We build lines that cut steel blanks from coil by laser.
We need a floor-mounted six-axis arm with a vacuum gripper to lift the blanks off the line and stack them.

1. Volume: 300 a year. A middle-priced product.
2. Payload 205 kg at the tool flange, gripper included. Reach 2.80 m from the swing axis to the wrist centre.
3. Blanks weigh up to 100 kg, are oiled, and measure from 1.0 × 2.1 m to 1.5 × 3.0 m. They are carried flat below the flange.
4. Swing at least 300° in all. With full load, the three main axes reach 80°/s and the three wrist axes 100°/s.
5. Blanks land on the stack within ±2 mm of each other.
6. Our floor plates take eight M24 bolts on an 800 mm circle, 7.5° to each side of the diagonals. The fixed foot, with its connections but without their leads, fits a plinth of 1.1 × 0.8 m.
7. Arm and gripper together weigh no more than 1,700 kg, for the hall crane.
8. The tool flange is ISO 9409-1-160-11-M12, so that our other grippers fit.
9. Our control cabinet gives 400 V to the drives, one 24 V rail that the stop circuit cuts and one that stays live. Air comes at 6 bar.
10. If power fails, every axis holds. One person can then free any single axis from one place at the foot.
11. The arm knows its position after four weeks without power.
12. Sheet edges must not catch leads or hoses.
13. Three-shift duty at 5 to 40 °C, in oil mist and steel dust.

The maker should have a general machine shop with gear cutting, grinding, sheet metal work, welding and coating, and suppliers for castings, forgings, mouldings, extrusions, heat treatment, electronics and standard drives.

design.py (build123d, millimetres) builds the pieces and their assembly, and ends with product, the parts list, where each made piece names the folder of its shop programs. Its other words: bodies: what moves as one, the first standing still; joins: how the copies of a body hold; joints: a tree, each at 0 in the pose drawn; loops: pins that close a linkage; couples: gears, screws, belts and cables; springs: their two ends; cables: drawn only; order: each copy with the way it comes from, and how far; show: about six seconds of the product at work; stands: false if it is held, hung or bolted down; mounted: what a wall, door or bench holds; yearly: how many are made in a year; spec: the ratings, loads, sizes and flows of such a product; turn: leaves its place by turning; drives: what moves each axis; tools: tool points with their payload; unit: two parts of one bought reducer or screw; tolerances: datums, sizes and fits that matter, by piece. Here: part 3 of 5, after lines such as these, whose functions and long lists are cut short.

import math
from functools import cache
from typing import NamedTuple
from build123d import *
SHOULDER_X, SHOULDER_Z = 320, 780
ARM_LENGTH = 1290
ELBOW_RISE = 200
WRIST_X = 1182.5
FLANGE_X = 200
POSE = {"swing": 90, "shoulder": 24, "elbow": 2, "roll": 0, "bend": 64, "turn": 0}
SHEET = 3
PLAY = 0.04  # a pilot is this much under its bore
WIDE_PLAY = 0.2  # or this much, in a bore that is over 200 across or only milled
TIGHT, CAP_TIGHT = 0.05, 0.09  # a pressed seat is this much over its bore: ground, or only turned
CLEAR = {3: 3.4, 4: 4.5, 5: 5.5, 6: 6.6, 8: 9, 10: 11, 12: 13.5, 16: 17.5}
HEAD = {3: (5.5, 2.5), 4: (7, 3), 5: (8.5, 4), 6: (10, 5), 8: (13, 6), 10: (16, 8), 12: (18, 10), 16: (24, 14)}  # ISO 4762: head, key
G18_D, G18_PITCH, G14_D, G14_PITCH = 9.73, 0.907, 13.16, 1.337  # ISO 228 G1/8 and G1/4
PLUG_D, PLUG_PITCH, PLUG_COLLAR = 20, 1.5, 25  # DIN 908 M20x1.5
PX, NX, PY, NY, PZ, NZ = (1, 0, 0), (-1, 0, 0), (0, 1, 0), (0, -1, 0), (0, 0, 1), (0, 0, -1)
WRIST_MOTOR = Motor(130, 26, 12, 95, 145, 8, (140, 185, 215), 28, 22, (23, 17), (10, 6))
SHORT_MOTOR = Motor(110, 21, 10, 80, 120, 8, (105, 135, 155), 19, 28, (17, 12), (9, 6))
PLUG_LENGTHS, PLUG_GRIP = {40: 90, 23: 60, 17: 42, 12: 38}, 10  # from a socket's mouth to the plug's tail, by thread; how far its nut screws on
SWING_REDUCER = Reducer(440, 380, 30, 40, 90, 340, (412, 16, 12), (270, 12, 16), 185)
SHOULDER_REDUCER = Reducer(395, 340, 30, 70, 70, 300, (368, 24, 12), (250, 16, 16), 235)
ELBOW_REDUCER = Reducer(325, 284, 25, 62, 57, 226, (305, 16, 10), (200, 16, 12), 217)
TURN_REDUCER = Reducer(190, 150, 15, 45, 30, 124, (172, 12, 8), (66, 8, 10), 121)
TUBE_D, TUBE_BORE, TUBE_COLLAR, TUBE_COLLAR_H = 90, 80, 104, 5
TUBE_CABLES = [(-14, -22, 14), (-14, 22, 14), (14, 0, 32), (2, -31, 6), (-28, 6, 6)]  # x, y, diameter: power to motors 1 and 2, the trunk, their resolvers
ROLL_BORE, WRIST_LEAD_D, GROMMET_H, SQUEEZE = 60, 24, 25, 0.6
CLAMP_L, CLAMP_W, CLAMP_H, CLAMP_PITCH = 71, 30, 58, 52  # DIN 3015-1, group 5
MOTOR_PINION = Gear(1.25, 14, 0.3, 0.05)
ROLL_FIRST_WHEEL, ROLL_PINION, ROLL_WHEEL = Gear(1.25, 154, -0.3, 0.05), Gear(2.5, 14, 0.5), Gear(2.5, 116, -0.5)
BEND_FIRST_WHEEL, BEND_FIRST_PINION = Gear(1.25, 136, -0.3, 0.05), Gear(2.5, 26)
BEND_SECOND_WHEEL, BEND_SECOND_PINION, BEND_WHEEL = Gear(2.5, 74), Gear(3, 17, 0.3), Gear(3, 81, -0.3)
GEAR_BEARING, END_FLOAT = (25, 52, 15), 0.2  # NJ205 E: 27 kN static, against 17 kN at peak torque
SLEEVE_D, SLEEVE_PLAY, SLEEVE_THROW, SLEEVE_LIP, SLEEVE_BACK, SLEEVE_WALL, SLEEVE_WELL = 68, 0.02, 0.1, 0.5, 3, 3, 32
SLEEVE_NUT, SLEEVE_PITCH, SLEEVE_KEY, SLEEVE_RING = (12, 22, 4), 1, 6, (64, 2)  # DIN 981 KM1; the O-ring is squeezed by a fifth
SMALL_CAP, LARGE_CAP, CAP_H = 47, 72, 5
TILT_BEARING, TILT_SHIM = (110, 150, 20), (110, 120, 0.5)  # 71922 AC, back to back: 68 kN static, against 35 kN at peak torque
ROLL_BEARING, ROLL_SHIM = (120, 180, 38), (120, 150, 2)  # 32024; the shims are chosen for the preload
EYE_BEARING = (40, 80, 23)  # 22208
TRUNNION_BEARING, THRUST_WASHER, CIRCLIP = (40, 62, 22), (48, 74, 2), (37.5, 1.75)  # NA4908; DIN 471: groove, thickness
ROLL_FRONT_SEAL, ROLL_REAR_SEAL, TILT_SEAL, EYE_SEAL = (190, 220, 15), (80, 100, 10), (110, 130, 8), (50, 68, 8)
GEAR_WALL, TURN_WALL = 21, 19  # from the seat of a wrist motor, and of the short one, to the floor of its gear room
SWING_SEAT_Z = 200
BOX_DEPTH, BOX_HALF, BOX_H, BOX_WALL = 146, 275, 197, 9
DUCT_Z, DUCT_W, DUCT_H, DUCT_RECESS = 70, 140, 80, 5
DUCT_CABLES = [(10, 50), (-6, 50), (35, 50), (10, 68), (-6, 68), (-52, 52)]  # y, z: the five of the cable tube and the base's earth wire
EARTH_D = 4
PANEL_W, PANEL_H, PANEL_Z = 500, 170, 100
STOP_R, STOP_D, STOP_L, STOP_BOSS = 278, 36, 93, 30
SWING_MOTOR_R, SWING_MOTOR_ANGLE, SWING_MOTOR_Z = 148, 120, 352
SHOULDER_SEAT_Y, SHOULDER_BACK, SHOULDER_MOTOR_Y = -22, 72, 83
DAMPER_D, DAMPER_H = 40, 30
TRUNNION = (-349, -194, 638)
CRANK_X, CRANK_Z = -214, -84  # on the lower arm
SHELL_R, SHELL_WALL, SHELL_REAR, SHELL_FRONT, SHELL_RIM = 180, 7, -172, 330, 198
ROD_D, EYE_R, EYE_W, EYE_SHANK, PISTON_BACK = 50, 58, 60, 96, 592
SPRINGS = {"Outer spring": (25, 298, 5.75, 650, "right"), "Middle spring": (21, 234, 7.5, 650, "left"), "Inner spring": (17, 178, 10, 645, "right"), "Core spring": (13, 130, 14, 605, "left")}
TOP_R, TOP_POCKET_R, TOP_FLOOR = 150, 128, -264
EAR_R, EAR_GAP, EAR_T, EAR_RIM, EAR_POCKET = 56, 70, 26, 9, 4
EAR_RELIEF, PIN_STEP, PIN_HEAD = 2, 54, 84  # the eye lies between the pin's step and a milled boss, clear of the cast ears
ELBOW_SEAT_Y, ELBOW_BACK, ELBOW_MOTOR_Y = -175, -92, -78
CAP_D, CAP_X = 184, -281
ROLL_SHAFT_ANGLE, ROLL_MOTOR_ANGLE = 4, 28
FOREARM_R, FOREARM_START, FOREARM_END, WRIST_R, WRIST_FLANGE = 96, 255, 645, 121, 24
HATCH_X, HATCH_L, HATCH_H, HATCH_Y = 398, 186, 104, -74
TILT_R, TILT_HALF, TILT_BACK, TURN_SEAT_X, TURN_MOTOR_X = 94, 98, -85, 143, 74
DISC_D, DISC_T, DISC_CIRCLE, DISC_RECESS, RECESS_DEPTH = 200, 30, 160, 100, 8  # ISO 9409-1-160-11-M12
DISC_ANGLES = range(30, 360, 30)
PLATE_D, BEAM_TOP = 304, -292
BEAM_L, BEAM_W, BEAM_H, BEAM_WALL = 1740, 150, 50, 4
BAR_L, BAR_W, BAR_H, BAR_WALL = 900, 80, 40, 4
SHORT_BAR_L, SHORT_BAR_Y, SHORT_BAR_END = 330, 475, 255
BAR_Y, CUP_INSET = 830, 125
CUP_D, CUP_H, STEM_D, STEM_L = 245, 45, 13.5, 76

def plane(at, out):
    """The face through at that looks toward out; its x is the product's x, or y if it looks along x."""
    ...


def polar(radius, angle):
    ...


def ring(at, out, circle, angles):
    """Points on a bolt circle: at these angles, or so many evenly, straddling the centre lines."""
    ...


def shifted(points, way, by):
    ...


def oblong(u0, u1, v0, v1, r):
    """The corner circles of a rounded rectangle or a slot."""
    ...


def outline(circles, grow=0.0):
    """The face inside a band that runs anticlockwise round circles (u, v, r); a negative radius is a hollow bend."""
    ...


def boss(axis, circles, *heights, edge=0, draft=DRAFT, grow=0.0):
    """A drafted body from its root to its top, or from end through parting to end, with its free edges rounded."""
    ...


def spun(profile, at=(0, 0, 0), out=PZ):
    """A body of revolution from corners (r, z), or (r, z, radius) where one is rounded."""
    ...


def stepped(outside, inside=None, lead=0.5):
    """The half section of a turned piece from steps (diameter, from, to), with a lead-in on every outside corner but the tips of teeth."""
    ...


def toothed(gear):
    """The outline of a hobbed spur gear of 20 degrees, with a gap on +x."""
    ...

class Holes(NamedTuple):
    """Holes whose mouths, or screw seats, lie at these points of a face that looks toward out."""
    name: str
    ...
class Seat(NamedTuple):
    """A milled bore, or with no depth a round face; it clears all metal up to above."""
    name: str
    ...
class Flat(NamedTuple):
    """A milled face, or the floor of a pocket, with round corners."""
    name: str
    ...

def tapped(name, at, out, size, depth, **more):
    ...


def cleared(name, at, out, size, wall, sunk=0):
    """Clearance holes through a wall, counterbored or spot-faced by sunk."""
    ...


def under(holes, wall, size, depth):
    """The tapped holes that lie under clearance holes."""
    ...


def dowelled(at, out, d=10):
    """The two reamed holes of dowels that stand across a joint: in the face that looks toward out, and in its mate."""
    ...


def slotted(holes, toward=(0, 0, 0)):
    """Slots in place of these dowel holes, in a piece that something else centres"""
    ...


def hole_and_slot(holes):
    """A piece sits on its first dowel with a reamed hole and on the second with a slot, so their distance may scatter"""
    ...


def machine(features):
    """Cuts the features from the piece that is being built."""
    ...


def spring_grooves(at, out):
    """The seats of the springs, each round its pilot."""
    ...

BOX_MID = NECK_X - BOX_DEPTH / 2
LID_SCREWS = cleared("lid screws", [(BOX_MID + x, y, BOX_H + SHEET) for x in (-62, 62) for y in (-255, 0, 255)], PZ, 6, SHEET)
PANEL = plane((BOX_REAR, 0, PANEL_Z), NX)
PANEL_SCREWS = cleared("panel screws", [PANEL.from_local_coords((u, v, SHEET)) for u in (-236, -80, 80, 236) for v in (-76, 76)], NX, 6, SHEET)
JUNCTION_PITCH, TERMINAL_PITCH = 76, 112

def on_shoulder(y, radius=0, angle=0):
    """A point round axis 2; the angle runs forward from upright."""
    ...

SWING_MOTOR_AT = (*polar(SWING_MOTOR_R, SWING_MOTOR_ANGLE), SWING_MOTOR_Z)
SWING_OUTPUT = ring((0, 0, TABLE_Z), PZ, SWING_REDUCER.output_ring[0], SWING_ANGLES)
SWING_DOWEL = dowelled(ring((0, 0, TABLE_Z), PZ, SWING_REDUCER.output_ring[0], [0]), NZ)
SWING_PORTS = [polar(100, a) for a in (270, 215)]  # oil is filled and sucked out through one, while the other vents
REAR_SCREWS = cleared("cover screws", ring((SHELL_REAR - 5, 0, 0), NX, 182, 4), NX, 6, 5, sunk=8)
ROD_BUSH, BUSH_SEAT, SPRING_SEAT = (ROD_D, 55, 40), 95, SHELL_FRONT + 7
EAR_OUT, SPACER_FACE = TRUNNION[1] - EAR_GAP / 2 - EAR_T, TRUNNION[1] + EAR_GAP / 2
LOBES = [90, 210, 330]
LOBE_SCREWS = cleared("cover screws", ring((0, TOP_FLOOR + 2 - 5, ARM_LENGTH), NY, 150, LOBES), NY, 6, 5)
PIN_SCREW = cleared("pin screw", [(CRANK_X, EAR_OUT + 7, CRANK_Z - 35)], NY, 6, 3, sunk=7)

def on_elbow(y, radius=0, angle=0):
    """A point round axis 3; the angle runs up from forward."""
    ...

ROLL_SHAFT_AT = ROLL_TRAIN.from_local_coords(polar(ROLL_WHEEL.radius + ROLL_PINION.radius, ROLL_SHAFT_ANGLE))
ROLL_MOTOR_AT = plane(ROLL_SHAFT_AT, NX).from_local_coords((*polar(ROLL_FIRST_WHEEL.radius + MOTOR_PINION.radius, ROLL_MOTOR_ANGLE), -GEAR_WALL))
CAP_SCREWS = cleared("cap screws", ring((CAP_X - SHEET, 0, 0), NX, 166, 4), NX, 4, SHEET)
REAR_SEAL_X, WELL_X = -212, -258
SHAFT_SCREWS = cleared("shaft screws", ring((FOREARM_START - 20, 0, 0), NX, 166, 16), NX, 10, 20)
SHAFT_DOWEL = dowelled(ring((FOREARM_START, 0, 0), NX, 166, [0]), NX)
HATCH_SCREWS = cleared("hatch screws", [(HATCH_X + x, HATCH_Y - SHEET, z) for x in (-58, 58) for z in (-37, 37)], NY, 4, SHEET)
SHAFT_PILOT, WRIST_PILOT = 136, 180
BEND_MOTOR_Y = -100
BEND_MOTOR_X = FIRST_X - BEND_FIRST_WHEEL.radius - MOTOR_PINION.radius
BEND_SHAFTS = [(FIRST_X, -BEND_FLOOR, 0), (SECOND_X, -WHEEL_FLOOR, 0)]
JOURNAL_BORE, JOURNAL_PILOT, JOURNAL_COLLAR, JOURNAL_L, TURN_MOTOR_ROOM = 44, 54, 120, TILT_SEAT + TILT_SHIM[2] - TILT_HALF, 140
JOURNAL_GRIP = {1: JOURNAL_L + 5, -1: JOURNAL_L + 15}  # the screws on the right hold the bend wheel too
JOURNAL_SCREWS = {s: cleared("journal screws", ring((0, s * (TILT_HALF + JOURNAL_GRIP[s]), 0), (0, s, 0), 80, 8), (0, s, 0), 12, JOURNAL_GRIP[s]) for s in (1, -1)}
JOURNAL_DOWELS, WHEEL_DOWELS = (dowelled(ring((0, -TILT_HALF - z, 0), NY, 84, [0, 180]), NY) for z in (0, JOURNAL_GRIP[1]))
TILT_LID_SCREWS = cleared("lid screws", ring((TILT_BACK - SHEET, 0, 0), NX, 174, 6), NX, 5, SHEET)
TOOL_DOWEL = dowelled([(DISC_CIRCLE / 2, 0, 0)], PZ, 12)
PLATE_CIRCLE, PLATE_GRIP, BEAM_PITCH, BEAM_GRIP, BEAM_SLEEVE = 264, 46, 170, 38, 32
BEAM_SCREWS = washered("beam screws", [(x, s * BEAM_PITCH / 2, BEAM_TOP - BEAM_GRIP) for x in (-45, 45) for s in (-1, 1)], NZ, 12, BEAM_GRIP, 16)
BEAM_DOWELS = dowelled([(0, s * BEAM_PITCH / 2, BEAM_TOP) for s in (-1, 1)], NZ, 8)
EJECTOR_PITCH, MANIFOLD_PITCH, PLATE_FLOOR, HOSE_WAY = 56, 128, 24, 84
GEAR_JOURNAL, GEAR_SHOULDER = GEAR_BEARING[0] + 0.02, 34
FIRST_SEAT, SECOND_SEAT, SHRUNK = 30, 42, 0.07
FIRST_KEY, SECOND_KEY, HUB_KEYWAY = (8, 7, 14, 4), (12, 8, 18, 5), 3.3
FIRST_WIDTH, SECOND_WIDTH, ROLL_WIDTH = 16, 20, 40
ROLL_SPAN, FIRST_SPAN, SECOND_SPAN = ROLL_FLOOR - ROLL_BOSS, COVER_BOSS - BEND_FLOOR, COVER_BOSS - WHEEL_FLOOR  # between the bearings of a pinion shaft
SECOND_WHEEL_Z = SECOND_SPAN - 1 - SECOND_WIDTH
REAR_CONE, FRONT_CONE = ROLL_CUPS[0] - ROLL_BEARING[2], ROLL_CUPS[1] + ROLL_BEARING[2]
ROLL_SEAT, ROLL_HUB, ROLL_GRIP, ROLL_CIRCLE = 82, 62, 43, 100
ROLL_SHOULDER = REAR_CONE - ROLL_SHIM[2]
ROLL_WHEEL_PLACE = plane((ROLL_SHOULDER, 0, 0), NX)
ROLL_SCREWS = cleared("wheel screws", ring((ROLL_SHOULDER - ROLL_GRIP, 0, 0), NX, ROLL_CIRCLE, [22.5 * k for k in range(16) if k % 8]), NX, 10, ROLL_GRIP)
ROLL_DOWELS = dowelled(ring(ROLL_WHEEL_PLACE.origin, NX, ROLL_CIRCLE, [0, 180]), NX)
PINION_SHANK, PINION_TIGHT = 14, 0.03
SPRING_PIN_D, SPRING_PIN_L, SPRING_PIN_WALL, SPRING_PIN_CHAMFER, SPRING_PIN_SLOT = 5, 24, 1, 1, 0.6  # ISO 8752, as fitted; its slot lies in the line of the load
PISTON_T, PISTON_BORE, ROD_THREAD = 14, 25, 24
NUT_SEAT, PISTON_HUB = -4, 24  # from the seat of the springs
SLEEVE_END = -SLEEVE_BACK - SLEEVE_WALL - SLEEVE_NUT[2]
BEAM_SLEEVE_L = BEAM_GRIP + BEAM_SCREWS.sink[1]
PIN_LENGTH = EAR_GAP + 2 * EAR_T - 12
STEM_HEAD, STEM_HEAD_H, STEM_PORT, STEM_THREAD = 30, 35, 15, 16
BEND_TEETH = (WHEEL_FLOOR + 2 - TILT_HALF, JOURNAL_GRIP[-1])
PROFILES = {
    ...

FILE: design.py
    "piston rod": stepped([(ROD_THREAD, NUT_SEAT - 26, NUT_SEAT - 1), (19.6, NUT_SEAT - 1, NUT_SEAT + 5), (PISTON_BORE - PLAY, NUT_SEAT + 5, PISTON_HUB), (ROD_D - PLAY, PISTON_HUB, PISTON_BACK - EYE_SHANK),
                           (19.6, PISTON_BACK - EYE_SHANK, PISTON_BACK - EYE_SHANK + 6), (ROD_THREAD, PISTON_BACK - EYE_SHANK + 6, PISTON_BACK - EYE_SHANK + 30)], lead=1.5),
    "crank pin": stepped([(EYE_BEARING[0] - 0.02, 10 - PIN_LENGTH, 10 - EAR_T), (PIN_STEP - 0.02, 10 - EAR_T, 0), (PIN_HEAD, 0, 9)], lead=1),
    "eye cover": stepped([(90 + CAP_TIGHT, 0, 7), (85.4, 7, 11), (90 + CAP_TIGHT, 11, 18)], [(74, 0, 4), (EYE_SEAL[1], 4, 18)], 0.4),
    "eye spacer": stepped([(EYE_SEAL[0], 0, (EAR_GAP - EYE_BEARING[2]) / 2 - 0.1)], [(EYE_BEARING[0] + 0.1, 0, (EAR_GAP - EYE_BEARING[2]) / 2 - 0.1)]),
    "roll shaft": stepped([(ROLL_REAR_SEAL[0], REAR_SEAL_X - 14, ROLL_SHOULDER - ROLL_GRIP), (ROLL_SEAT - 0.02, ROLL_SHOULDER - ROLL_GRIP, ROLL_SHOULDER),
                           (ROLL_BEARING[0], ROLL_SHOULDER, FRONT_CONE), (142, FRONT_CONE, FOREARM_START - 20),
                           (ROLL_FRONT_SEAL[0], FOREARM_START - 20, FOREARM_START), (SHAFT_PILOT - PLAY, FOREARM_START, FOREARM_START + 6)], [(ROLL_BORE, REAR_SEAL_X - 14, FOREARM_START + 6)], 1),
    "motor pinion": stepped([(PINION_SHANK + PINION_TIGHT, -12, GEAR_WALL + 1), (MOTOR_PINION.tip, GEAR_WALL + 1, GEAR_WALL + 2 + FIRST_WIDTH)]),
    "roll pinion": stepped([(GEAR_JOURNAL, -14.5, 0), (FIRST_SEAT + TIGHT, 0, 2 + FIRST_WIDTH), (ROLL_PINION.tip, 2 + FIRST_WIDTH, ROLL_SPAN - 2), (FIRST_SEAT, ROLL_SPAN - 2, ROLL_SPAN), (GEAR_JOURNAL, ROLL_SPAN, ROLL_SPAN + 14.5)]),
    "bend first pinion": stepped([(GEAR_JOURNAL, -14.5, 0), (FIRST_SEAT + TIGHT, 0, 2 + FIRST_WIDTH), (BEND_FIRST_PINION.tip, 2 + FIRST_WIDTH, FIRST_SPAN - 1), (GEAR_SHOULDER, FIRST_SPAN - 1, FIRST_SPAN),
                                  (GEAR_JOURNAL, FIRST_SPAN, FIRST_SPAN + 14.5)]),
    "bend second pinion": stepped([(GEAR_JOURNAL, -14.5, 0), (GEAR_SHOULDER, 0, 1), (BEND_SECOND_PINION.tip, 1, SECOND_WHEEL_Z), (SECOND_SEAT + SHRUNK, SECOND_WHEEL_Z, SECOND_SPAN - 1),
                                   (GEAR_SHOULDER, SECOND_SPAN - 1, SECOND_SPAN), (GEAR_JOURNAL, SECOND_SPAN, SECOND_SPAN + 14.5)]),
    "eccentric sleeve": stepped([(SLEEVE_NUT[0], SLEEVE_END, -SLEEVE_BACK - 2.5), (SLEEVE_NUT[0] - 1.6, -SLEEVE_BACK - 2.5, -SLEEVE_BACK - 0.5), (SLEEVE_NUT[0], -SLEEVE_BACK - 0.5, -SLEEVE_BACK),
                                 (SLEEVE_D - 1.6 * SLEEVE_RING[1], -SLEEVE_BACK, -0.4), (SLEEVE_D - SLEEVE_PLAY, -0.4, GEAR_BEARING[2])],
                                [(0, SLEEVE_END, -SLEEVE_LIP), (44, -SLEEVE_LIP, GEAR_BEARING[2])], 0.3),  # its lip lies under the outer ring
    "beam sleeve": stepped([(BEAM_SLEEVE - WIDE_PLAY, -BEAM_SLEEVE_L, -BEAM_WALL)]),
    "roll first wheel": stepped([(ROLL_FIRST_WHEEL.tip, 0, FIRST_WIDTH)], [(FIRST_SEAT, 0, FIRST_WIDTH)]),
    "bend first wheel": stepped([(BEND_FIRST_WHEEL.tip, 0, FIRST_WIDTH)], [(FIRST_SEAT, 0, FIRST_WIDTH)]),
    "bend second wheel": stepped([(BEND_SECOND_WHEEL.tip, 0, SECOND_WIDTH)], [(SECOND_SEAT, 0, SECOND_WIDTH)]),
    "roll wheel": stepped([(128, 0, ROLL_HUB - ROLL_WIDTH), (ROLL_WHEEL.tip, ROLL_HUB - ROLL_WIDTH, ROLL_HUB)], [(ROLL_SEAT, 0, ROLL_GRIP), (250, ROLL_GRIP, ROLL_HUB)]),
    "bend wheel": stepped([(BEND_WHEEL.tip, *BEND_TEETH)], [(200, BEND_TEETH[0], JOURNAL_L + 2), (JOURNAL_COLLAR, JOURNAL_L + 2, JOURNAL_GRIP[1]), (0, JOURNAL_GRIP[1], BEND_TEETH[1])]),
    "tilt journal": stepped([(JOURNAL_PILOT - PLAY, -6, 0), (TILT_BEARING[0], 0, JOURNAL_L), (JOURNAL_COLLAR - PLAY, JOURNAL_L, JOURNAL_GRIP[1])], [(JOURNAL_BORE, -6, JOURNAL_GRIP[1])], 1),
    "cup stem": stepped([(G14_D, -STEM_L - 12, -STEM_L - 3), (11.3, -STEM_L - 3, -STEM_L), (STEM_D, -STEM_L, -26), (STEM_THREAD, -26, -3.5), (13, -3.5, 0), (STEM_HEAD, 0, STEM_HEAD_H)], lead=0.8),
    "tool disc": stepped([(DISC_D, -DISC_T, 0)], [(TURN_REDUCER.output, -DISC_T, 3 - DISC_T), (40, 3 - DISC_T, -RECESS_DEPTH), (DISC_RECESS, -RECESS_DEPTH, 0)], 1),
}
FIRST_KEYWAY, SECOND_KEYWAY = (Flat("keyway", [(seat / 2 - deep, 0, z)], PX, w, length, w / 2, deep + 0.5) for seat, z, (w, _, length, deep) in (
    (FIRST_SEAT, 1 + FIRST_WIDTH / 2, FIRST_KEY), (SECOND_SEAT, SECOND_WHEEL_Z + SECOND_WIDTH / 2, SECOND_KEY)))
ON_X = plane((0, 0, 0), PX)  # lays a turned piece along x


def seen_from(place, holes):
    """The same holes in the coordinates of a piece that lies on this plane."""
    out = place.to_local_coords(place.origin + Vector(holes.out))
    return holes._replace(at=[place.to_local_coords(Vector(p)) for p in holes.at], out=tuple(round(v) for v in out))


REAR_COVER_PLACE = plane((SHELL_REAR, 0, 0), NX)
PIN_PLACE = plane((CRANK_X, EAR_OUT + 10, CRANK_Z), NY)
JOURNAL_PLACE = {s: plane((0, s * TILT_HALF, 0), (0, s, 0)) for s in (1, -1)}
DISC_SCREWS = cleared("disc screws", ring((0, 0, -RECESS_DEPTH - 11), PZ, *TURN_REDUCER.output_ring[:2]), PZ, 10, 8, sunk=12)  # their heads lie 1 under the floor of the recess
DISC_DOWEL = dowelled([(TURN_REDUCER.output / 2 - 8, 0, 3 - DISC_T)], NZ, 8)
DISC_SLOT, = slotted(DISC_DOWEL[0])  # the pilot centres the disc
TOOL_THREADS = tapped("tool threads", ring((0, 0, 0), PZ, DISC_CIRCLE, DISC_ANGLES), PZ, 12, DISC_T + 4)
STEM_CUTS = [Holes("suction bore", [(0, 0, -STEM_L - 12)], NZ, 7.5, STEM_L + 12 + STEM_PORT),
             Holes("hose port", [(STEM_HEAD / 2 - 3, 0, STEM_PORT)], PX, G18_D, 12, G18_PITCH, sink=(18, 4))]
CROSS_HOLE = Holes("cross hole", [(PINION_SHANK / 2, 0, 12)], PX, SPRING_PIN_D, PINION_SHANK + 1)
EXTRA_CUTS = {
    "motor pinion": [CROSS_HOLE],
    "cup stem": STEM_CUTS,
    "stop pin": [tapped("screw thread", [(STOP_D / 2, 0, -14)], PX, 8, 17)],
    "rear cover": [seen_from(REAR_COVER_PLACE, REAR_SCREWS)],
    "crank pin": [seen_from(PIN_PLACE, PIN_SCREW), tapped("puller thread", [(0, 0, 9)], PZ, 12, 24)],
    "roll shaft": [seen_from(ON_X, SHAFT_SCREWS), seen_from(ON_X, SHAFT_DOWEL[1]), seen_from(ON_X, under(ROLL_SCREWS, ROLL_GRIP, 10, 21)), seen_from(ON_X, ROLL_DOWELS[0])],
    "roll wheel": [seen_from(ROLL_WHEEL_PLACE, ROLL_SCREWS), *slotted(seen_from(ROLL_WHEEL_PLACE, ROLL_DOWELS[1]))],
    "eccentric sleeve": [Seat("bearing seat", [(0, -SLEEVE_THROW, GEAR_BEARING[2])], PZ, GEAR_BEARING[1], GEAR_BEARING[2], 0.5, 1),
                         Holes("key socket", [(0, 0, SLEEVE_END)], NZ, SLEEVE_KEY, SLEEVE_KEY), Holes("mark of the throw", [(0, -4.3, SLEEVE_END)], NZ, 1.5, 0.5)],
    "piston": spring_grooves((0, 0, 0), PZ)[1:],
    "beam sleeve": [BEAM_SCREWS._replace(at=[(0, 0, -BEAM_GRIP)])],
    "roll pinion": [FIRST_KEYWAY], "bend first pinion": [FIRST_KEYWAY], "bend second pinion": [SECOND_KEYWAY],
    "bend wheel": [seen_from(JOURNAL_PLACE[-1], JOURNAL_SCREWS[-1]._replace(depth=12)), seen_from(JOURNAL_PLACE[-1], WHEEL_DOWELS[1])],
    "tilt journal": [seen_from(JOURNAL_PLACE[1], JOURNAL_SCREWS[1]), seen_from(JOURNAL_PLACE[-1], WHEEL_DOWELS[0]._replace(depth=JOURNAL_GRIP[1] + 1))],
    "tool disc": [DISC_SCREWS, TOOL_THREADS, TOOL_DOWEL[0], DISC_SLOT],
}
# gear, where its teeth start and end, and the keyway in its bore: width, depth from the axis
# The flanks are ground after hardening, true to the ground seats within 0.02, so the backlash of a mesh swings by 0.015 in a turn
# At rated torque the flanks of the last meshes bear 1175 MPa and their roots 330, against 1500 and 860 for life; in an emergency stop the flanks bear 1680, against 2400 for 100000 stops
TEETH = {
    "motor pinion": (MOTOR_PINION, GEAR_WALL + 1, GEAR_WALL + 2 + FIRST_WIDTH, None),
    "roll pinion": (ROLL_PINION, 2 + FIRST_WIDTH, ROLL_SPAN - 2, None),
    "bend first pinion": (BEND_FIRST_PINION, 2 + FIRST_WIDTH, FIRST_SPAN - 1, None),
    "bend second pinion": (BEND_SECOND_PINION, 1, SECOND_WHEEL_Z, None),
    "roll first wheel": (ROLL_FIRST_WHEEL, 0, FIRST_WIDTH, (FIRST_KEY[0], FIRST_SEAT / 2 + HUB_KEYWAY)),
    "bend first wheel": (BEND_FIRST_WHEEL, 0, FIRST_WIDTH, (FIRST_KEY[0], FIRST_SEAT / 2 + HUB_KEYWAY)),
    "bend second wheel": (BEND_SECOND_WHEEL, 0, SECOND_WIDTH, (SECOND_KEY[0], SECOND_SEAT / 2 + HUB_KEYWAY)),
    "roll wheel": (ROLL_WHEEL, ROLL_HUB - ROLL_WIDTH, ROLL_HUB, None),
    "bend wheel": (BEND_WHEEL, *BEND_TEETH, None),
}


def turned(name):
    with BuildPart() as piece:
        gear, start, end, keyway = TEETH.get(name, (None,) * 4)
        rim = gear.tip / 2 - 2.25 * gear.module - 0.2 if gear else math.inf
        add(spun([(min(r, rim), z) for r, z in PROFILES[name]]))
        if name in EXTRA_CUTS:
            machine(EXTRA_CUTS[name])
        if keyway:
            Box(keyway[1], keyway[0], end, align=(Align.MIN, Align.CENTER, Align.MIN), mode=Mode.SUBTRACT)
        if gear:
            extrude(Pos(0, 0, start) * Face(toothed(gear), [Wire.make_circle(rim - 0.2)]), end - start, dir=PZ)
    return piece.part


def make_cable_tube():
    return turned("cable tube")


def make_stop_pin():
    return turned("stop pin")


def make_trunnion_pin():
    return turned("trunnion pin")


def make_trunnion_cap():
    return turned("trunnion cap")


def make_rear_cover():
    return turned("rear cover")


def make_piston():
    return turned("piston")

def make_piston_rod():
    return turned("piston rod")


def make_crank_pin():
    return turned("crank pin")


def make_eye_cover():
    return turned("eye cover")


def make_eye_spacer():
    return turned("eye spacer")


def make_roll_shaft():
    return turned("roll shaft")


def make_motor_pinion():
    return turned("motor pinion")


def make_roll_pinion():
    return turned("roll pinion")


def make_bend_first_pinion():
    return turned("bend first pinion")


def make_bend_second_pinion():
    return turned("bend second pinion")


def make_roll_first_wheel():
    return turned("roll first wheel")


def make_bend_first_wheel():
    return turned("bend first wheel")


def make_bend_second_wheel():
    return turned("bend second wheel")


def make_roll_wheel():
    return turned("roll wheel")


def make_bend_wheel():
    return turned("bend wheel")


def make_eccentric_sleeve():
    with BuildPart() as piece:
        add(turned("eccentric sleeve"))
        add(hexagon(SLEEVE_KEY + 0.1, SLEEVE_END, SLEEVE_END + SLEEVE_KEY - 1), mode=Mode.SUBTRACT)
    return piece.part


def make_tilt_journal():
    return turned("tilt journal")


def make_tool_disc():
    return turned("tool disc")


def coil(name):  # the envelope of a shot-peened spring whose ends are ground flat
    wire, outside, *_ = SPRINGS[name]
    return spun(stepped([(outside, 0, SPRING_FITTED)], [(outside - 2 * wire, 0, SPRING_FITTED)], 1000))


def make_outer_spring():
    return coil("Outer spring")


def make_middle_spring():
    return coil("Middle spring")


def make_inner_spring():
    return coil("Inner spring")


def make_core_spring():
    return coil("Core spring")


# ================================================================ sheet pieces and boards, each on z = 0
LID_PLACE, LOBE_PLACE = plane((BOX_MID, 0, BOX_H), PZ), plane((0, TOP_FLOOR + 2, ARM_LENGTH), NY)
CAP_PLACE, HATCH_PLACE, TILT_LID_PLACE = plane((CAP_X, 0, 0), NX), plane((HATCH_X, HATCH_Y, 0), NY), plane((TILT_BACK, 0, 0), NX)
# on the connector panel
POWER_AT, SIGNAL_AT, AIR_AT, EARTH_AT = (-150, -22), (-40, -25), (20, -25), (-200, 36)
POWER_CUT, POWER_SCREWS, SIGNAL_D, AIR_D = (112, 36), (130, 32), 25, 16
MEASURE_AT, MEASURE_SIZE, BRAKE_AT, BRAKE_SIZE = (135, 0), (150, 100), (-65, 45), (170, 34)
BOARD_T, STANDOFF_H, BUTTON_PITCH, BUTTON_D, BUTTON_L, EARTH_WASHER = 1.6, 15, 22, 12, 18, 0.7
BUTTONS = [(BRAKE_AT[0] + (k - 2.5) * BUTTON_PITCH, 17) for k in range(6)]
MEASURE_PLUGS, BRAKE_PLUGS = [(-62, 30), (-60, -13)], [(-66, -4), (62, -4), (-20, 9)]  # from the cabinet, to the arm, to the buttons
MEASURE_HOLES = [(u * (MEASURE_SIZE[0] / 2 - 5), v * (MEASURE_SIZE[1] / 2 - 5)) for u in (1, -1) for v in (1, -1)]
BRAKE_HOLES = [(u * (BRAKE_SIZE[0] / 2 - 5), v * (BRAKE_SIZE[1] / 2 - 5)) for u in (1, 0, -1) for v in (1, -1)]
CELLS, CELL_PEGS = [(32, -36, 0), (63, 6, 90)], [(-23.2, 6), (23.2, -6)]  # x, y and turn of the holders for two 3.6 V AA lithium cells
POSTS = [(a + u, b + v) for (a, b), holes in ((MEASURE_AT, MEASURE_HOLES), (BRAKE_AT, BRAKE_HOLES)) for u, v in holes]
POST_SCREWS = cleared("standoff screws", [PANEL.from_local_coords((u, v, SHEET)) for u, v in POSTS], NX, 3, SHEET)
BOARD_SCREWS = cleared("board screws", [PANEL.from_local_coords((u, v, -STANDOFF_H - BOARD_T)) for u, v in POSTS], PX, 3, BOARD_T)
MEASURE_PLACE, BRAKE_PLACE = (Pos(*middle, -STANDOFF_H) * Rot(180, 0, 0) for middle in (MEASURE_AT, BRAKE_AT))
POWER_HOLES = [(u * POWER_SCREWS[0] / 2, v * POWER_SCREWS[1] / 2) for u in (1, -1) for v in (1, -1)]
SOCKET_SCREWS = cleared("socket screws", [PANEL.from_local_coords((POWER_AT[0] + u, POWER_AT[1] + v, 0)) for u, v in POWER_HOLES], PX, 4, SHEET)
EARTH_SCREW = cleared("earth stud", [PANEL.from_local_coords((*EARTH_AT, 0))], PX, 6, SHEET)


def sheet(circles, thickness, place, *screws):
    with BuildPart() as piece:
        with BuildSketch():
            add(outline(circles))
            for holes in screws:
                with Locations(*[(p.X, p.Y) for p in seen_from(place, holes).at]):
                    Circle(holes.d / 2, mode=Mode.SUBTRACT)
        extrude(amount=thickness)
    return piece.part


def make_box_lid():
    return sheet(oblong(-BOX_DEPTH / 2 - 38, BOX_DEPTH / 2, -BOX_HALF - 3, BOX_HALF + 3, 6), SHEET, LID_PLACE, LID_SCREWS)  # it shelters the plugs


def make_connector_panel():
    with BuildPart() as panel:
        add(sheet(oblong(-PANEL_W / 2, PANEL_W / 2, -PANEL_H / 2 - 1, PANEL_H / 2 + 1, 8), SHEET, PANEL, PANEL_SCREWS, POST_SCREWS, SOCKET_SCREWS, EARTH_SCREW))
        with BuildSketch():
            with Locations(POWER_AT):
                RectangleRounded(*POWER_CUT, 2)
            with Locations(SIGNAL_AT):
                Circle(SIGNAL_D / 2 + 0.2)
            with Locations(AIR_AT):
                Circle(AIR_D / 2 + 0.2)
            with Locations(*BUTTONS):
                Circle(BUTTON_D / 2 + 0.1)
        extrude(amount=SHEET, mode=Mode.SUBTRACT)
    return panel.part


def make_hub_cover():
    lobes = [circle for a in LOBES for circle in ((*polar(54, a), 34), (*polar(103, a + 60), -48))]
    return sheet(lobes, 5, LOBE_PLACE, LOBE_SCREWS)


def make_well_cap():
    return sheet([(0, 0, CAP_D / 2)], SHEET, CAP_PLACE, CAP_SCREWS)


def make_forearm_hatch():
    return sheet(oblong(1 - HATCH_L / 2, HATCH_L / 2 - 1, 1 - HATCH_H / 2, HATCH_H / 2 - 1, 45), SHEET, HATCH_PLACE, HATCH_SCREWS)


def make_tilt_lid():
    return sheet([(0, 0, TILT_R)], SHEET, TILT_LID_PLACE, TILT_LID_SCREWS)


def board(size, holes):
    with BuildPart() as piece:
        with BuildSketch():
            Rectangle(*size)
            with Locations(*holes):
                Circle(1.6, mode=Mode.SUBTRACT)
        extrude(amount=BOARD_T)
    return piece.part


def make_measurement_board():
    with BuildPart() as piece:
        add(board(MEASURE_SIZE, MEASURE_HOLES))
        with Locations(*[Pos(x, y) * Rot(0, 0, turn) for x, y, turn in CELLS]), Locations(*CELL_PEGS):
            Hole(1.3)
    return piece.part


def make_brake_release_board():
    return board(BRAKE_SIZE, BRAKE_HOLES)


# ================================================================ gripper frame
BAR_FLOOR = BEAM_TOP - BEAM_H - BAR_H
CUP_X, SHORT_CUP_X = BAR_L / 2 - CUP_INSET, SHORT_BAR_END - CUP_INSET
CUPS = [(x, y) for y in (-BAR_Y, 0, BAR_Y) for x in (-CUP_X, CUP_X)] + [(s * SHORT_CUP_X, s * SHORT_BAR_Y) for s in (-1, 1)]
OUTLETS = Seat("hose outlets", [(0, y, -BEAM_H) for y in (-BAR_Y, -SHORT_BAR_Y, 0, SHORT_BAR_Y, BAR_Y)], NZ, 60, BEAM_WALL + 0.5, above=0.5)
BEAM_CUTS = [
    Holes("screw holes", [(x, y, 0) for x, y, _ in BEAM_SCREWS.at], PZ, CLEAR[12], BEAM_WALL + 1),
    Seat("hose way", [(0, 0, 0)], PZ, HOSE_WAY, BEAM_WALL + 0.5, above=0.5),
    Holes("sleeve holes", [(x, y, -BEAM_H) for x, y, _ in BEAM_SCREWS.at], NZ, BEAM_SLEEVE, BEAM_WALL + 1),
    OUTLETS,
    *hole_and_slot(BEAM_DOWELS[1]._replace(at=[(x, y, 0) for x, y, _ in BEAM_DOWELS[1].at], depth=BEAM_WALL + 1)),
]


def beam_section():
    with BuildPart() as section:
        with BuildSketch(Plane.XZ), Locations((0, -BEAM_H / 2)):
            RectangleRounded(BEAM_W, BEAM_H, BEAM_WALL + 1)
            RectangleRounded(BEAM_W - 2 * BEAM_WALL, BEAM_H - 2 * BEAM_WALL, 1, mode=Mode.SUBTRACT)
        extrude(amount=BEAM_L / 2, both=True)
    return section.part


def make_main_beam():
    with BuildPart() as beam:
        add(beam_section())
        machine(BEAM_CUTS)
    return beam.part


def make_beam_sleeve():
    """It is welded into the beam's lower wall, and its screw clamps the upper wall between it and the round plate"""
    return turned("beam sleeve")


def stem_holes(places):
    return Holes("stem holes", [(x, 0, 0) for x in places], NZ, STEM_THREAD + 0.5, BAR_WALL + 1)


def channel(start, end, places):
    with BuildPart() as bar:
        with BuildSketch(Plane.YZ.offset(start)):
            Rectangle(BAR_W, BAR_H, align=(Align.CENTER, Align.MIN))
            with Locations((0, BAR_WALL)):
                Rectangle(BAR_W - 2 * BAR_WALL, BAR_H, align=(Align.CENTER, Align.MIN), mode=Mode.SUBTRACT)
        extrude(amount=end - start)
        machine([stem_holes(places)])
    return bar.part


def make_crossbar():
    return channel(-BAR_L / 2, BAR_L / 2, (-CUP_X, CUP_X))


def make_short_bar():
    return channel(SHORT_BAR_END - SHORT_BAR_L, SHORT_BAR_END, (SHORT_CUP_X,))


def make_cup_stem():
    return turned("cup stem")


# ================================================================ bought parts
def hexagon(flats, start, end):
    with BuildPart() as bar:
        with BuildSketch(Plane.XY.offset(start)):
            RegularPolygon(flats / 2, 6, major_radius=False)
        extrude(amount=end - start)
    return bar.part


def sleeve(outside, bore, start, end, lead=0.3):
    return spun(stepped([(outside, start, end)], [(bore, start, end)], lead))


@cache
def cap_screw(size, length):
    """ISO 4762"""
    (head, key), high = HEAD[size], size
    with BuildPart() as screw:
        add(spun([(0, -length), (0.42 * size, -length), (size / 2, 0.08 * size - length), (size / 2, 0), (head / 2, 0), (head / 2, 0.9 * high), (head / 2 - 0.1 * high, high), (0, high)]))
        add(hexagon(key, 0.45 * high, high), mode=Mode.SUBTRACT)
    return screw.part


def nut(size, flats, height):
    with BuildPart() as piece:
        add(hexagon(flats, 0, height))
        Hole(size / 2)
    return piece.part


def locking_nut(size, flats, height, overall):
    with BuildPart() as piece:
        add(nut(size, flats, height))
        add(sleeve(0.9 * flats, size, height - 2, overall, 1))
    return piece.part


@cache
def dowel(d, length=0):
    """ISO 2338"""
    return sleeve(d, 0, 0, length or 2 * d + 4, 0.1 * d)


@cache
def make_oil_plug():
    with BuildPart() as plug:
        add(spun(stepped([(PLUG_D, -12, 0), (PLUG_COLLAR, 0, 4)])))
        add(hexagon(10, -3.5, 4), mode=Mode.SUBTRACT)
    return plug.part


@cache
def make_damper():
    return spun([(0, -16), (4, -16), (4, 0), (DAMPER_D / 2, 0), (DAMPER_D / 2, DAMPER_H, 8), (0, DAMPER_H)])


def parallel_key(w, h, length, _):
    with BuildPart() as key:
        with BuildSketch():
            SlotOverall(length, w)
        extrude(amount=h)
        chamfer(key.faces().sort_by(Axis.Z)[0].edges() + key.faces().sort_by(Axis.Z)[-1].edges(), 0.3)
    return key.part


def shim(bore, outside, thickness):
    return sleeve(outside, bore + 0.2, 0, thickness, 9)


def make_circlip():
    groove, thickness = CIRCLIP
    with BuildPart() as clip:
        with BuildSketch():
            with Locations((0, 0.9)):
                Circle(groove / 2 + 3.5)
            with Locations((0, -groove / 2)):
                Rectangle(15.6, 10)
                Rectangle(5.6, 12, mode=Mode.SUBTRACT)
                with Locations((5.3, -2.5), (-5.3, -2.5)):
                    Circle(1.25, mode=Mode.SUBTRACT)
            Circle(groove / 2, mode=Mode.SUBTRACT)
        extrude(amount=thickness)
    return clip.part


def make_grease_nipple():
    with BuildPart() as nipple:
        add(spun([(0, -5.5), (3, -5.5), (3, 3), (2.2, 6), (3.25, 8), (2, 10), (0, 10)]))
        add(hexagon(7, 0, 3))
    return nipple.part


def push_button():
    """The body, whose head lies on z = 0, and the cap, whose stem stands on the contact spring; that is drawn as part of the body"""
    body = stepped([(BUTTON_D - 2, -BUTTON_L, -12), (BUTTON_D, -12, 0), (BUTTON_D + 2, 0, 1.5)], [(0, -BUTTON_L, -3.5), (10.1, -3.5, -1), (9.1, -1, 1.5)], 0.1)
    return spun(body), spun(stepped([(4, -3.5, -2), (10, -2, -1), (9, -1, 1.8)], lead=0.1))


def lip_seal(shaft, bore, w):
    """The air side lies on z = 0."""
    r, out = shaft / 2, bore / 2
    return spun([(r + 2, 0), (out - 0.5, 0), (out, 0.5), (out, w - 0.5), (out - 0.5, w), (out - 2.5, w), (out - 2.5, 0.3 * w), (r + 3.5, 0.3 * w), (r + 3.5, 0.9 * w), (r + 2, 0.9 * w), (r, 0.75 * w), (r, 0.65 * w), (r + 2, 0.3 * w)])


@cache
def bearing(bore, outside, w, taper=False):
    """The outer ring, and the inner ring with its rolling elements; a taper bearing's cup has its back on z = 0."""
    r, out = bore / 2, outside / 2
    h = out - r
    if taper:
        small, large = r + 0.5 * h, r + 0.8 * h
        return (spun([(small, 0), (out - 1, 0), (out, 1), (out, 0.76 * w), (large, 0.76 * w)]),
                spun([(r, 1), (r + 0.25 * h, 1), (small + 0.03 * h - 0.04, 0.076 * w), (large - 0.04, 0.76 * w), (r + 0.45 * h, 0.88 * w), (r + 0.45 * h, w), (r + 1, w), (r, w - 1)]))
    race = [(r + 0.62 * h, 0.2 * w), (r + 0.8 * h, 0.4 * w), (r + 0.8 * h, 0.6 * w), (r + 0.62 * h, 0.8 * w)]
    return (spun([(r + 0.62 * h, 0), (out - 0.5, 0), (out, 0.5), (out, w - 0.5), (out - 0.5, w), (r + 0.62 * h, w), *race[::-1]]),
            spun([(r, 0.5), (r + 0.5, 0), (r + 0.33 * h, 0), (r + 0.33 * h, 0.2 * w), *[(a - 0.04, z) for a, z in race], (r + 0.33 * h, 0.8 * w), (r + 0.33 * h, w), (r + 0.5, w), (r, w - 0.5)]))


@cache
def roller_bearing(bore, outside, w):
    """Type NJ, which comes apart: the outer ring with its rollers, and the inner ring with one rib, at the top."""
    r, out = bore / 2, outside / 2
    race, rib, land = (r + share * (out - r) for share in (0.25, 0.4, 0.7))
    near, far, rollers = 0.2 * w, 0.8 * w, race + 0.02
    return (spun([(land, 0), (out - 0.5, 0), (out, 0.5), (out, w - 0.5), (out - 0.5, w), (land, w), (land, far), (rollers, far), (rollers, near), (land, near)]),
            spun([(r, 0.5), (r + 0.5, 0), (race - 0.5, 0), (race, 1.5), (race, far + 0.02), (rib, far + 0.02), (rib, w), (r + 0.5, w), (r, w - 0.5)]))


def o_ring(bore, cord):
    with BuildPart() as piece:
        Torus((bore + cord) / 2, cord / 2)
    return piece.part


def make_spring_pin_pin():
    with BuildPart() as pin:
        with Locations((0, 0, -SPRING_PIN_L / 2)):
            Cylinder(SPRING_PIN_D / 2, SPRING_PIN_L)
            chamfer(pin.edges().filter_by(GeomType.CIRCLE), SPRING_PIN_CHAMFER, 0.5 * SPRING_PIN_WALL)
            Cylinder(SPRING_PIN_D / 2 - SPRING_PIN_WALL, SPRING_PIN_L, mode=Mode.SUBTRACT)
        with Locations((0, -SPRING_PIN_D / 2, -SPRING_PIN_L / 2)):
            Box(SPRING_PIN_SLOT, SPRING_PIN_D, SPRING_PIN_L, mode=Mode.SUBTRACT)
    return pin.part


def make_sleeve_nut():
    size, outside, high = SLEEVE_NUT
    with BuildPart() as piece:
        add(sleeve(outside, size, 0, high))
        with PolarLocations(outside / 2, 4):
            Box(4, 3, 2 * high, mode=Mode.SUBTRACT)
    return piece.part


def nut_cap(d):
    return spun(stepped([(d + SQUEEZE, 0, CAP_H)], [(d - 4, 0, CAP_H - 0.8), (0, CAP_H - 0.8, CAP_H)]))


def motor_body(motor, start, end):
    """A length of the square housing, fluted at the corners for the key."""
    side, flute = motor.side - 4, HEAD[motor.screw][0] / 2 + 3
    reach = motor.circle / 2 / math.sqrt(2) - flute
    with BuildPart() as body:
        with BuildSketch(Plane.XY.offset(-end)):
            Rectangle(side, side)
            with GridLocations(2 * reach + side, 2 * reach + side, 2, 2):
                RectangleRounded(side, side, flute, mode=Mode.SUBTRACT)
        extrude(amount=end - start)
    return body.part


def sockets(motor):
    """The mouths of the power and the resolver socket: angled on a motor's back, or straight on the side of the short one, in line with the hollow journal."""
    if motor is SHORT_MOTOR:
        return [plane((motor.side / 2 + 13, y, -TURN_MOTOR_X), PX) for y in (8, -12)]
    return [plane((d / 2 + 6, s * (d / 2 + 5), -motor.lengths[2] - d / 2 - 5), PX) for s, d in zip((1, -1), motor.sockets)]


def add_sockets(motor):
    """Sets both keyed sockets on the piece that is being built."""
    for mouth, d in zip(sockets(motor), motor.sockets):
        x, y, z = mouth.origin
        length = 16 if motor is SHORT_MOTOR else d / 2 + 16
        if motor is not SHORT_MOTOR:
            add(boss("Z", oblong(x - length - d / 2, x - length + d / 2, y - d / 2 - 2, y + d / 2 + 2, 4), 1 - motor.lengths[2], z - d / 2 - 2, edge=1))
        with Locations(mouth):
            add(spun(stepped([(d, -length, 0)], [(0, -length, -PLUG_GRIP), (d - 4, -PLUG_GRIP, 0)], 0.3)))
            with Locations((d / 2 - 2, 0, -PLUG_GRIP / 2 - 1)):
                Box(2, 1.6, PLUG_GRIP)


@cache
def motor_plug(motor, k):
    """Its nut screws on to a socket whose mouth is at z = 0, and its nose has a keyway; the two are drawn as one"""
    d, length = motor.sockets[k], PLUG_LENGTHS[motor.sockets[k]]
    with BuildPart() as plug:
        add(sleeve(d - 4.2, 0, 1 - PLUG_GRIP, 1))
        with Locations((d / 2 - 2, 0, -PLUG_GRIP / 2)):
            Box(2.4, 2, PLUG_GRIP, mode=Mode.SUBTRACT)
        add(spun(stepped([(d + 4, -PLUG_GRIP, length - 12), (d, length - 12, length)], [(d, -PLUG_GRIP, 0), (0, 0, length)])))
    return plug.part


@cache
def servo(motor):
    """Stator with flange and bearings, rotor, brake, and resolver in its cap."""
    stator_end, brake_end, end = motor.lengths
    magnet, disc, shaft = 0.5 * motor.side, 0.6 * motor.side, motor.shaft
    with BuildPart() as stator:
        add(motor_body(motor, motor.flange, stator_end))
        with BuildSketch():
            RectangleRounded(motor.side, motor.side, motor.corner)
            with PolarLocations(motor.circle / 2, 4, 45):
                Circle(CLEAR[motor.screw] / 2, mode=Mode.SUBTRACT)
        extrude(amount=-motor.flange)
        add(sleeve(motor.pilot - PLAY, 0, -1, 4, 0.5))
        add(spun(stepped([(shaft + 0.1, -stator_end, 14 - stator_end), (magnet + 2, 14 - stator_end, -24), (shaft + 0.1, -24, 4)], lead=99)), mode=Mode.SUBTRACT)
        if motor is SHORT_MOTOR:
            add_sockets(motor)
    with BuildPart() as rotor:
        add(spun(stepped([(26, 12 - end, -brake_end - 2), (16, -brake_end - 2, -stator_end - 9), (disc, -stator_end - 9, -stator_end - 2), (shaft, -stator_end - 2, 14.1 - stator_end),
                          (magnet, 14.1 - stator_end, -24.1), (shaft, -24.1, motor.nose)], lead=0.3)))
        if motor is WRIST_MOTOR:
            add(sleeve(PINION_SHANK, 0, -14, motor.nose + 1), mode=Mode.SUBTRACT)
            with Locations(plane(CROSS_HOLE.at[0], PX)):
                Hole(CROSS_HOLE.d / 2)
        else:
            with Locations((shaft / 2, 0, motor.nose / 2 + 4)):
                Box(6, 6, motor.nose - 12)  # key
    with BuildPart() as brake:
        add(motor_body(motor, stator_end, brake_end))
        add(spun(stepped([(18, -brake_end, -stator_end - 9.3), (disc + 4, -stator_end - 9.3, -stator_end)], lead=99)), mode=Mode.SUBTRACT)
    with BuildPart() as resolver:
        add(boss("Z", oblong(*[s * 0.36 * motor.side for s in (-1, 1, -1, 1)], 0.22 * motor.side), -brake_end, -end, edge=4))
        add(sleeve(27, 0, 10 - end, 1 - brake_end), mode=Mode.SUBTRACT)
        if motor is not SHORT_MOTOR:
            add_sockets(motor)
    return stator.part, rotor.part, brake.part, resolver.part


@cache
def cycloid(reducer):
    """The case, whose pin ring stands between the two main bearings, and the carrier with its discs and cranks."""
    body, out, back, face = reducer.body / 2, reducer.output / 2, -reducer.back, reducer.face
    race = [(out + 0.06, back), (out + 0.06, 0.6 * back), (0.9 * out, 0.3 * back), (0.9 * out, 0.3 * face), (out + 0.06, 0.55 * face), (out + 0.06, face - 7)]
    (circle, count, size), play = reducer.case_ring, (WIDE_PLAY if reducer.output > 200 else PLAY) / 2
    with BuildPart() as case:
        add(spun([*race[::-1], (body - 1, back), (body - play, back + 1), (body - play, 0), (reducer.outside / 2, 0), (reducer.outside / 2, reducer.flange), (body, reducer.flange), (body, face - 7)]))
        with PolarLocations(circle / 2, count, 180 / count):
            Hole(CLEAR[size] / 2)
    with BuildPart() as carrier:
        add(spun([(0, back), *[(r - 0.08, z) for r, z in race], (out - play, face - 6), (out - play, face - 1), (out - 1, face), (0, face)]))
        machine(CARRIER_CUTS[reducer])
    return case.part, carrier.part


def input_gear(motor, hub, length):
    """The reducer's input gear, keyed on the motor's shaft. It is ordered with a keyway 6 D10 for the key 6 h9"""
    with BuildPart() as gear:
        add(spun(stepped([(hub, 6, motor.nose + 8), (0.56 * hub, motor.nose + 8, length)], [(motor.shaft, 6, motor.nose), (0, motor.nose, length)])))
        with Locations((motor.shaft / 2, 0, motor.nose / 2)):
            Box(6.4, 6.04, motor.nose, mode=Mode.SUBTRACT)
    return gear.part


SWING_PLACE = plane((0, 0, SWING_SEAT_Z), PZ)
SWING_SCREWS = cleared("table screws", shifted(SWING_OUTPUT, NZ, 98), NZ, 16, 98, sunk=33)
CARRIER_CUTS = {SWING_REDUCER: [seen_from(SWING_PLACE, SWING_SCREWS), seen_from(SWING_PLACE, SWING_DOWEL[1]), Seat("bore", [(0, 0, SWING_REDUCER.face)], PZ, TUBE_D + 4, 140),
                                Seat("input gear", [(*SWING_MOTOR_AT[:2], SWING_REDUCER.face), (*polar(122, SWING_MOTOR_ANGLE), SWING_REDUCER.face)], PZ, 30, 40),
                                Seat("gear room", [(0, 0, SWING_REDUCER.face - 20)], PZ, 236, 95, above=1, island=TUBE_D + 22),  # closed below, and toward the dry bore
                                Seat("oil ways", [(x, y, SWING_REDUCER.face) for x, y in SWING_PORTS], PZ, 20, 22)]}
for size, room, pin in ((SHOULDER_REDUCER, 52, (SHOULDER_REDUCER.output_ring[0] / 2, 10)), (ELBOW_REDUCER, 52, (ELBOW_REDUCER.output_ring[0] / 2, 10)), (TURN_REDUCER, 32, (TURN_REDUCER.output / 2 - 8, 8))):
    CARRIER_CUTS[size] = [tapped("output", ring((0, 0, size.face), PZ, *size.output_ring[:2]), PZ, size.output_ring[2], 2 * size.output_ring[2]),
                          dowelled([(pin[0], 0, size.face)], PZ, pin[1])[0], Seat("input gear", [(0, 0, -size.back)], NZ, room, 1.45 * room)]


def make_suction_cup():
    """The stem screws into its boss at z = 0."""
    r = CUP_D / 2
    return spun([(3, -15), (G14_D / 2, -15), (G14_D / 2, 0), (13, 0), (16, -10), (r - 16, -14, 4), (r - 13, -28), (r, 3 - CUP_H), (r - 1, -CUP_H), (r - 22, -30), (3, -28)])


def make_hose_fitting():
    with BuildPart() as fitting:
        add(spun(stepped([(G18_D, -6, 0), (13.8, 0, 21)], [(6, -6, 3), (8, 3, 21)], 0.3)))
        add(nut(13, 14, 5))
    return fitting.part


def bulkhead(thread, flats, nose, bore, length=14):
    """A gland, socket or coupling whose thread goes down through its panel."""
    with BuildPart() as piece:
        add(spun(stepped([(thread, -length, 0), (flats - 3, 0, nose)], [(bore, -length, nose)])))
        add(nut(flats - 5, flats, 5))
    return piece.part


def make_power_socket():
    w, h = POWER_CUT
    with BuildPart() as socket:
        with BuildSketch():
            RectangleRounded(POWER_SCREWS[0] + 12, POWER_SCREWS[1] + 12, 4)
            with Locations(*POWER_HOLES):
                Circle(2, mode=Mode.SUBTRACT)
        extrude(amount=8)
        add(boss("Z", oblong(1 - w / 2, w / 2 - 1, 1 - h / 2, h / 2 - 1, 3), -16, 0, 28))
        add(boss("Z", [(6 - w / 2, 6 - h / 2, 2), (w / 2 - 6, 6 - h / 2, 2), (w / 2 - 12, h / 2 - 6, 2), (6 - w / 2, h / 2 - 6, 2)], 29, 10), mode=Mode.SUBTRACT)  # keyed by one slanted end
    return socket.part


def block(w, h, high, pitch):
    """A unit with two lugs for M5 screws."""
    with BuildPart() as piece:
        with BuildSketch():
            RectangleRounded(pitch + 14, h, 4)
            with GridLocations(pitch, 0, 2, 1):
                Circle(CLEAR[5] / 2, mode=Mode.SUBTRACT)
        extrude(amount=4)
        add(boss("Z", oblong(-w / 2, w / 2, -h / 2, h / 2, 4), 4, high, edge=2))
    return piece.part


def harness_clamp(hole):
    """DIN 3015-1, both halves: the trunk runs along y, and the screws clear the lower half."""
    with BuildPart() as clamp:
        with BuildSketch():
            RectangleRounded(CLAMP_L, CLAMP_W, 3)
            with GridLocations(CLAMP_PITCH, 0, 2, 1):
                Circle(hole / 2, mode=Mode.SUBTRACT)
        extrude(amount=CLAMP_H)
        with GridLocations(CLAMP_PITCH, 0, 2, 1):
            Cylinder(CLEAR[6] / 2, CLAMP_H, mode=Mode.SUBTRACT)
        with Locations(plane((0, 0, CLAMP_H / 2), PY)):
            Hole(TUBE_CABLES[2][2] / 2)
    return clamp.part


def make_hose_grommet():
    return spun(stepped([(OUTLETS.d + SQUEEZE, -7, 0), (OUTLETS.d + 8, 0, 2)], [(OUTLETS.d - 5, -7, 2)]))


def grommet(bore, cables):
    with BuildPart() as piece:
        add(sleeve(bore + SQUEEZE, 0, 0, GROMMET_H, 2))
        for x, y, d in cables:
            with Locations((x, y)):
                Hole(d / 2)
    return piece.part


def make_tube_grommet():
    return grommet(TUBE_BORE, TUBE_CABLES)


def make_journal_grommet():
    """It grips both leads of axis 6 behind their plugs, so that the loop under the cover takes the bend"""
    return grommet(JOURNAL_BORE, [(mouth.origin.Y, 0, d) for mouth, d in zip(sockets(SHORT_MOTOR), SHORT_MOTOR.leads)])


def make_duct_grommet():
    """Its flange lies between the connector box and the base."""
    with BuildPart() as piece:
        with BuildSketch():
            SlotOverall(DUCT_W + SQUEEZE, DUCT_H + SQUEEZE)
        extrude(amount=GROMMET_H - DUCT_RECESS)
        with BuildSketch():
            SlotOverall(DUCT_W + 14, DUCT_H + 14)
        extrude(amount=-DUCT_RECESS - SQUEEZE)
        for (y, z), d in zip(DUCT_CABLES, [d for *_, d in TUBE_CABLES] + [EARTH_D]):
            with Locations((y, DUCT_Z - z)):
                Hole(d / 2)
    return piece.part


def make_harness_junction():
    return block(64, 44, 34, JUNCTION_PITCH)


def make_terminal_block():
    return block(100, 52, 62, TERMINAL_PITCH)


def make_manifold():
    return block(112, 24, 34, MANIFOLD_PITCH)


def make_ejector():
    with BuildPart() as ejector:
        add(boss("Z", oblong(-38, 38, -29, 29, 4), 0, 46, edge=2))
        machine([cleared("screws", [(s * EJECTOR_PITCH / 2, 0, 35) for s in (1, -1)], PZ, 5, 35, sunk=12)])
    return ejector.part


# ================================================================ where the links stand
BASE = Rot(0, 0, -POSE["swing"])
FRAME = Location()
ARM = Pos(SHOULDER_X, 0, SHOULDER_Z) * Rot(0, POSE["shoulder"], 0)
ELBOW = ARM * Pos(0, 0, ARM_LENGTH) * Rot(0, POSE["elbow"], 0) * Pos(0, 0, ELBOW_RISE)
FOREARM = ELBOW * Rot(POSE["roll"], 0, 0)
TILT = FOREARM * Pos(WRIST_X, 0, 0) * Rot(0, POSE["bend"], 0)
TOOL = TILT * Pos(FLANGE_X, 0, 0) * Rot(POSE["turn"], 0, 0) * Rot(0, -90, 0)
DISC = TOOL * Rot(180, 0, 0)
CRANK = (ARM * Pos(CRANK_X, TRUNNION[1], CRANK_Z)).position
DRAWN = (CRANK - Vector(TRUNNION)).length
SHELL = Plane(TRUNNION, x_dir=CRANK - Vector(TRUNNION), z_dir=(CRANK - Vector(TRUNNION)).cross(Vector(PY))).location  # not level: it must aim at its crank pin
EYE = SHELL * Pos(DRAWN, 0, 0)
SPRING_FITTED = SPRING_SEAT - (DRAWN - PISTON_BACK)


def at(link, point, out=PZ, turn=0):
    """The place of a piece whose z looks toward out from a point of a link."""
    return link * plane(point, out).location * Rot(0, 0, turn)


def each(link, holes):
    return [at(link, point, holes.out) for point in holes.at]


def spot(link, point=(0, 0, 0)):
    return [round(v, 4) for v in (link * Pos(Vector(point))).position]


def way(link, direction):
    return [round(v, 7) for v in (link * Pos(Vector(direction))).position - link.position]


def meshing(gear, turn, toward, mate):
    """How far the mate is turned, if it lies in that direction of a gear that is turned so far."""
    return toward + 180 - 180 / mate.teeth + (toward - turn) * gear.teeth / mate.teeth


ROLL_TURN = meshing(ROLL_WHEEL, -POSE["roll"], ROLL_SHAFT_ANGLE, ROLL_PINION)
SECOND_TURN = meshing(BEND_WHEEL, -POSE["bend"], 180, BEND_SECOND_PINION)
FIRST_TURN = meshing(BEND_SECOND_WHEEL, SECOND_TURN, 180, BEND_FIRST_PINION)
ROLL_CLUSTER = at(ELBOW, ROLL_SHAFT_AT, NX, ROLL_TURN)
FIRST_CLUSTER, SECOND_CLUSTER = at(FOREARM, BEND_SHAFTS[0], NY, FIRST_TURN), at(FOREARM, BEND_SHAFTS[1], NY, SECOND_TURN)
MAIN_MOTORS = [at(FRAME, SWING_MOTOR_AT, NZ), at(FRAME, on_shoulder(SHOULDER_MOTOR_Y), NY, -90), at(ELBOW, on_elbow(ELBOW_MOTOR_Y), NY)]
WRIST_MOTORS = [at(ELBOW, ROLL_MOTOR_AT, NX, -90), at(FOREARM, (BEND_MOTOR_X, BEND_MOTOR_Y, 0), NY)]
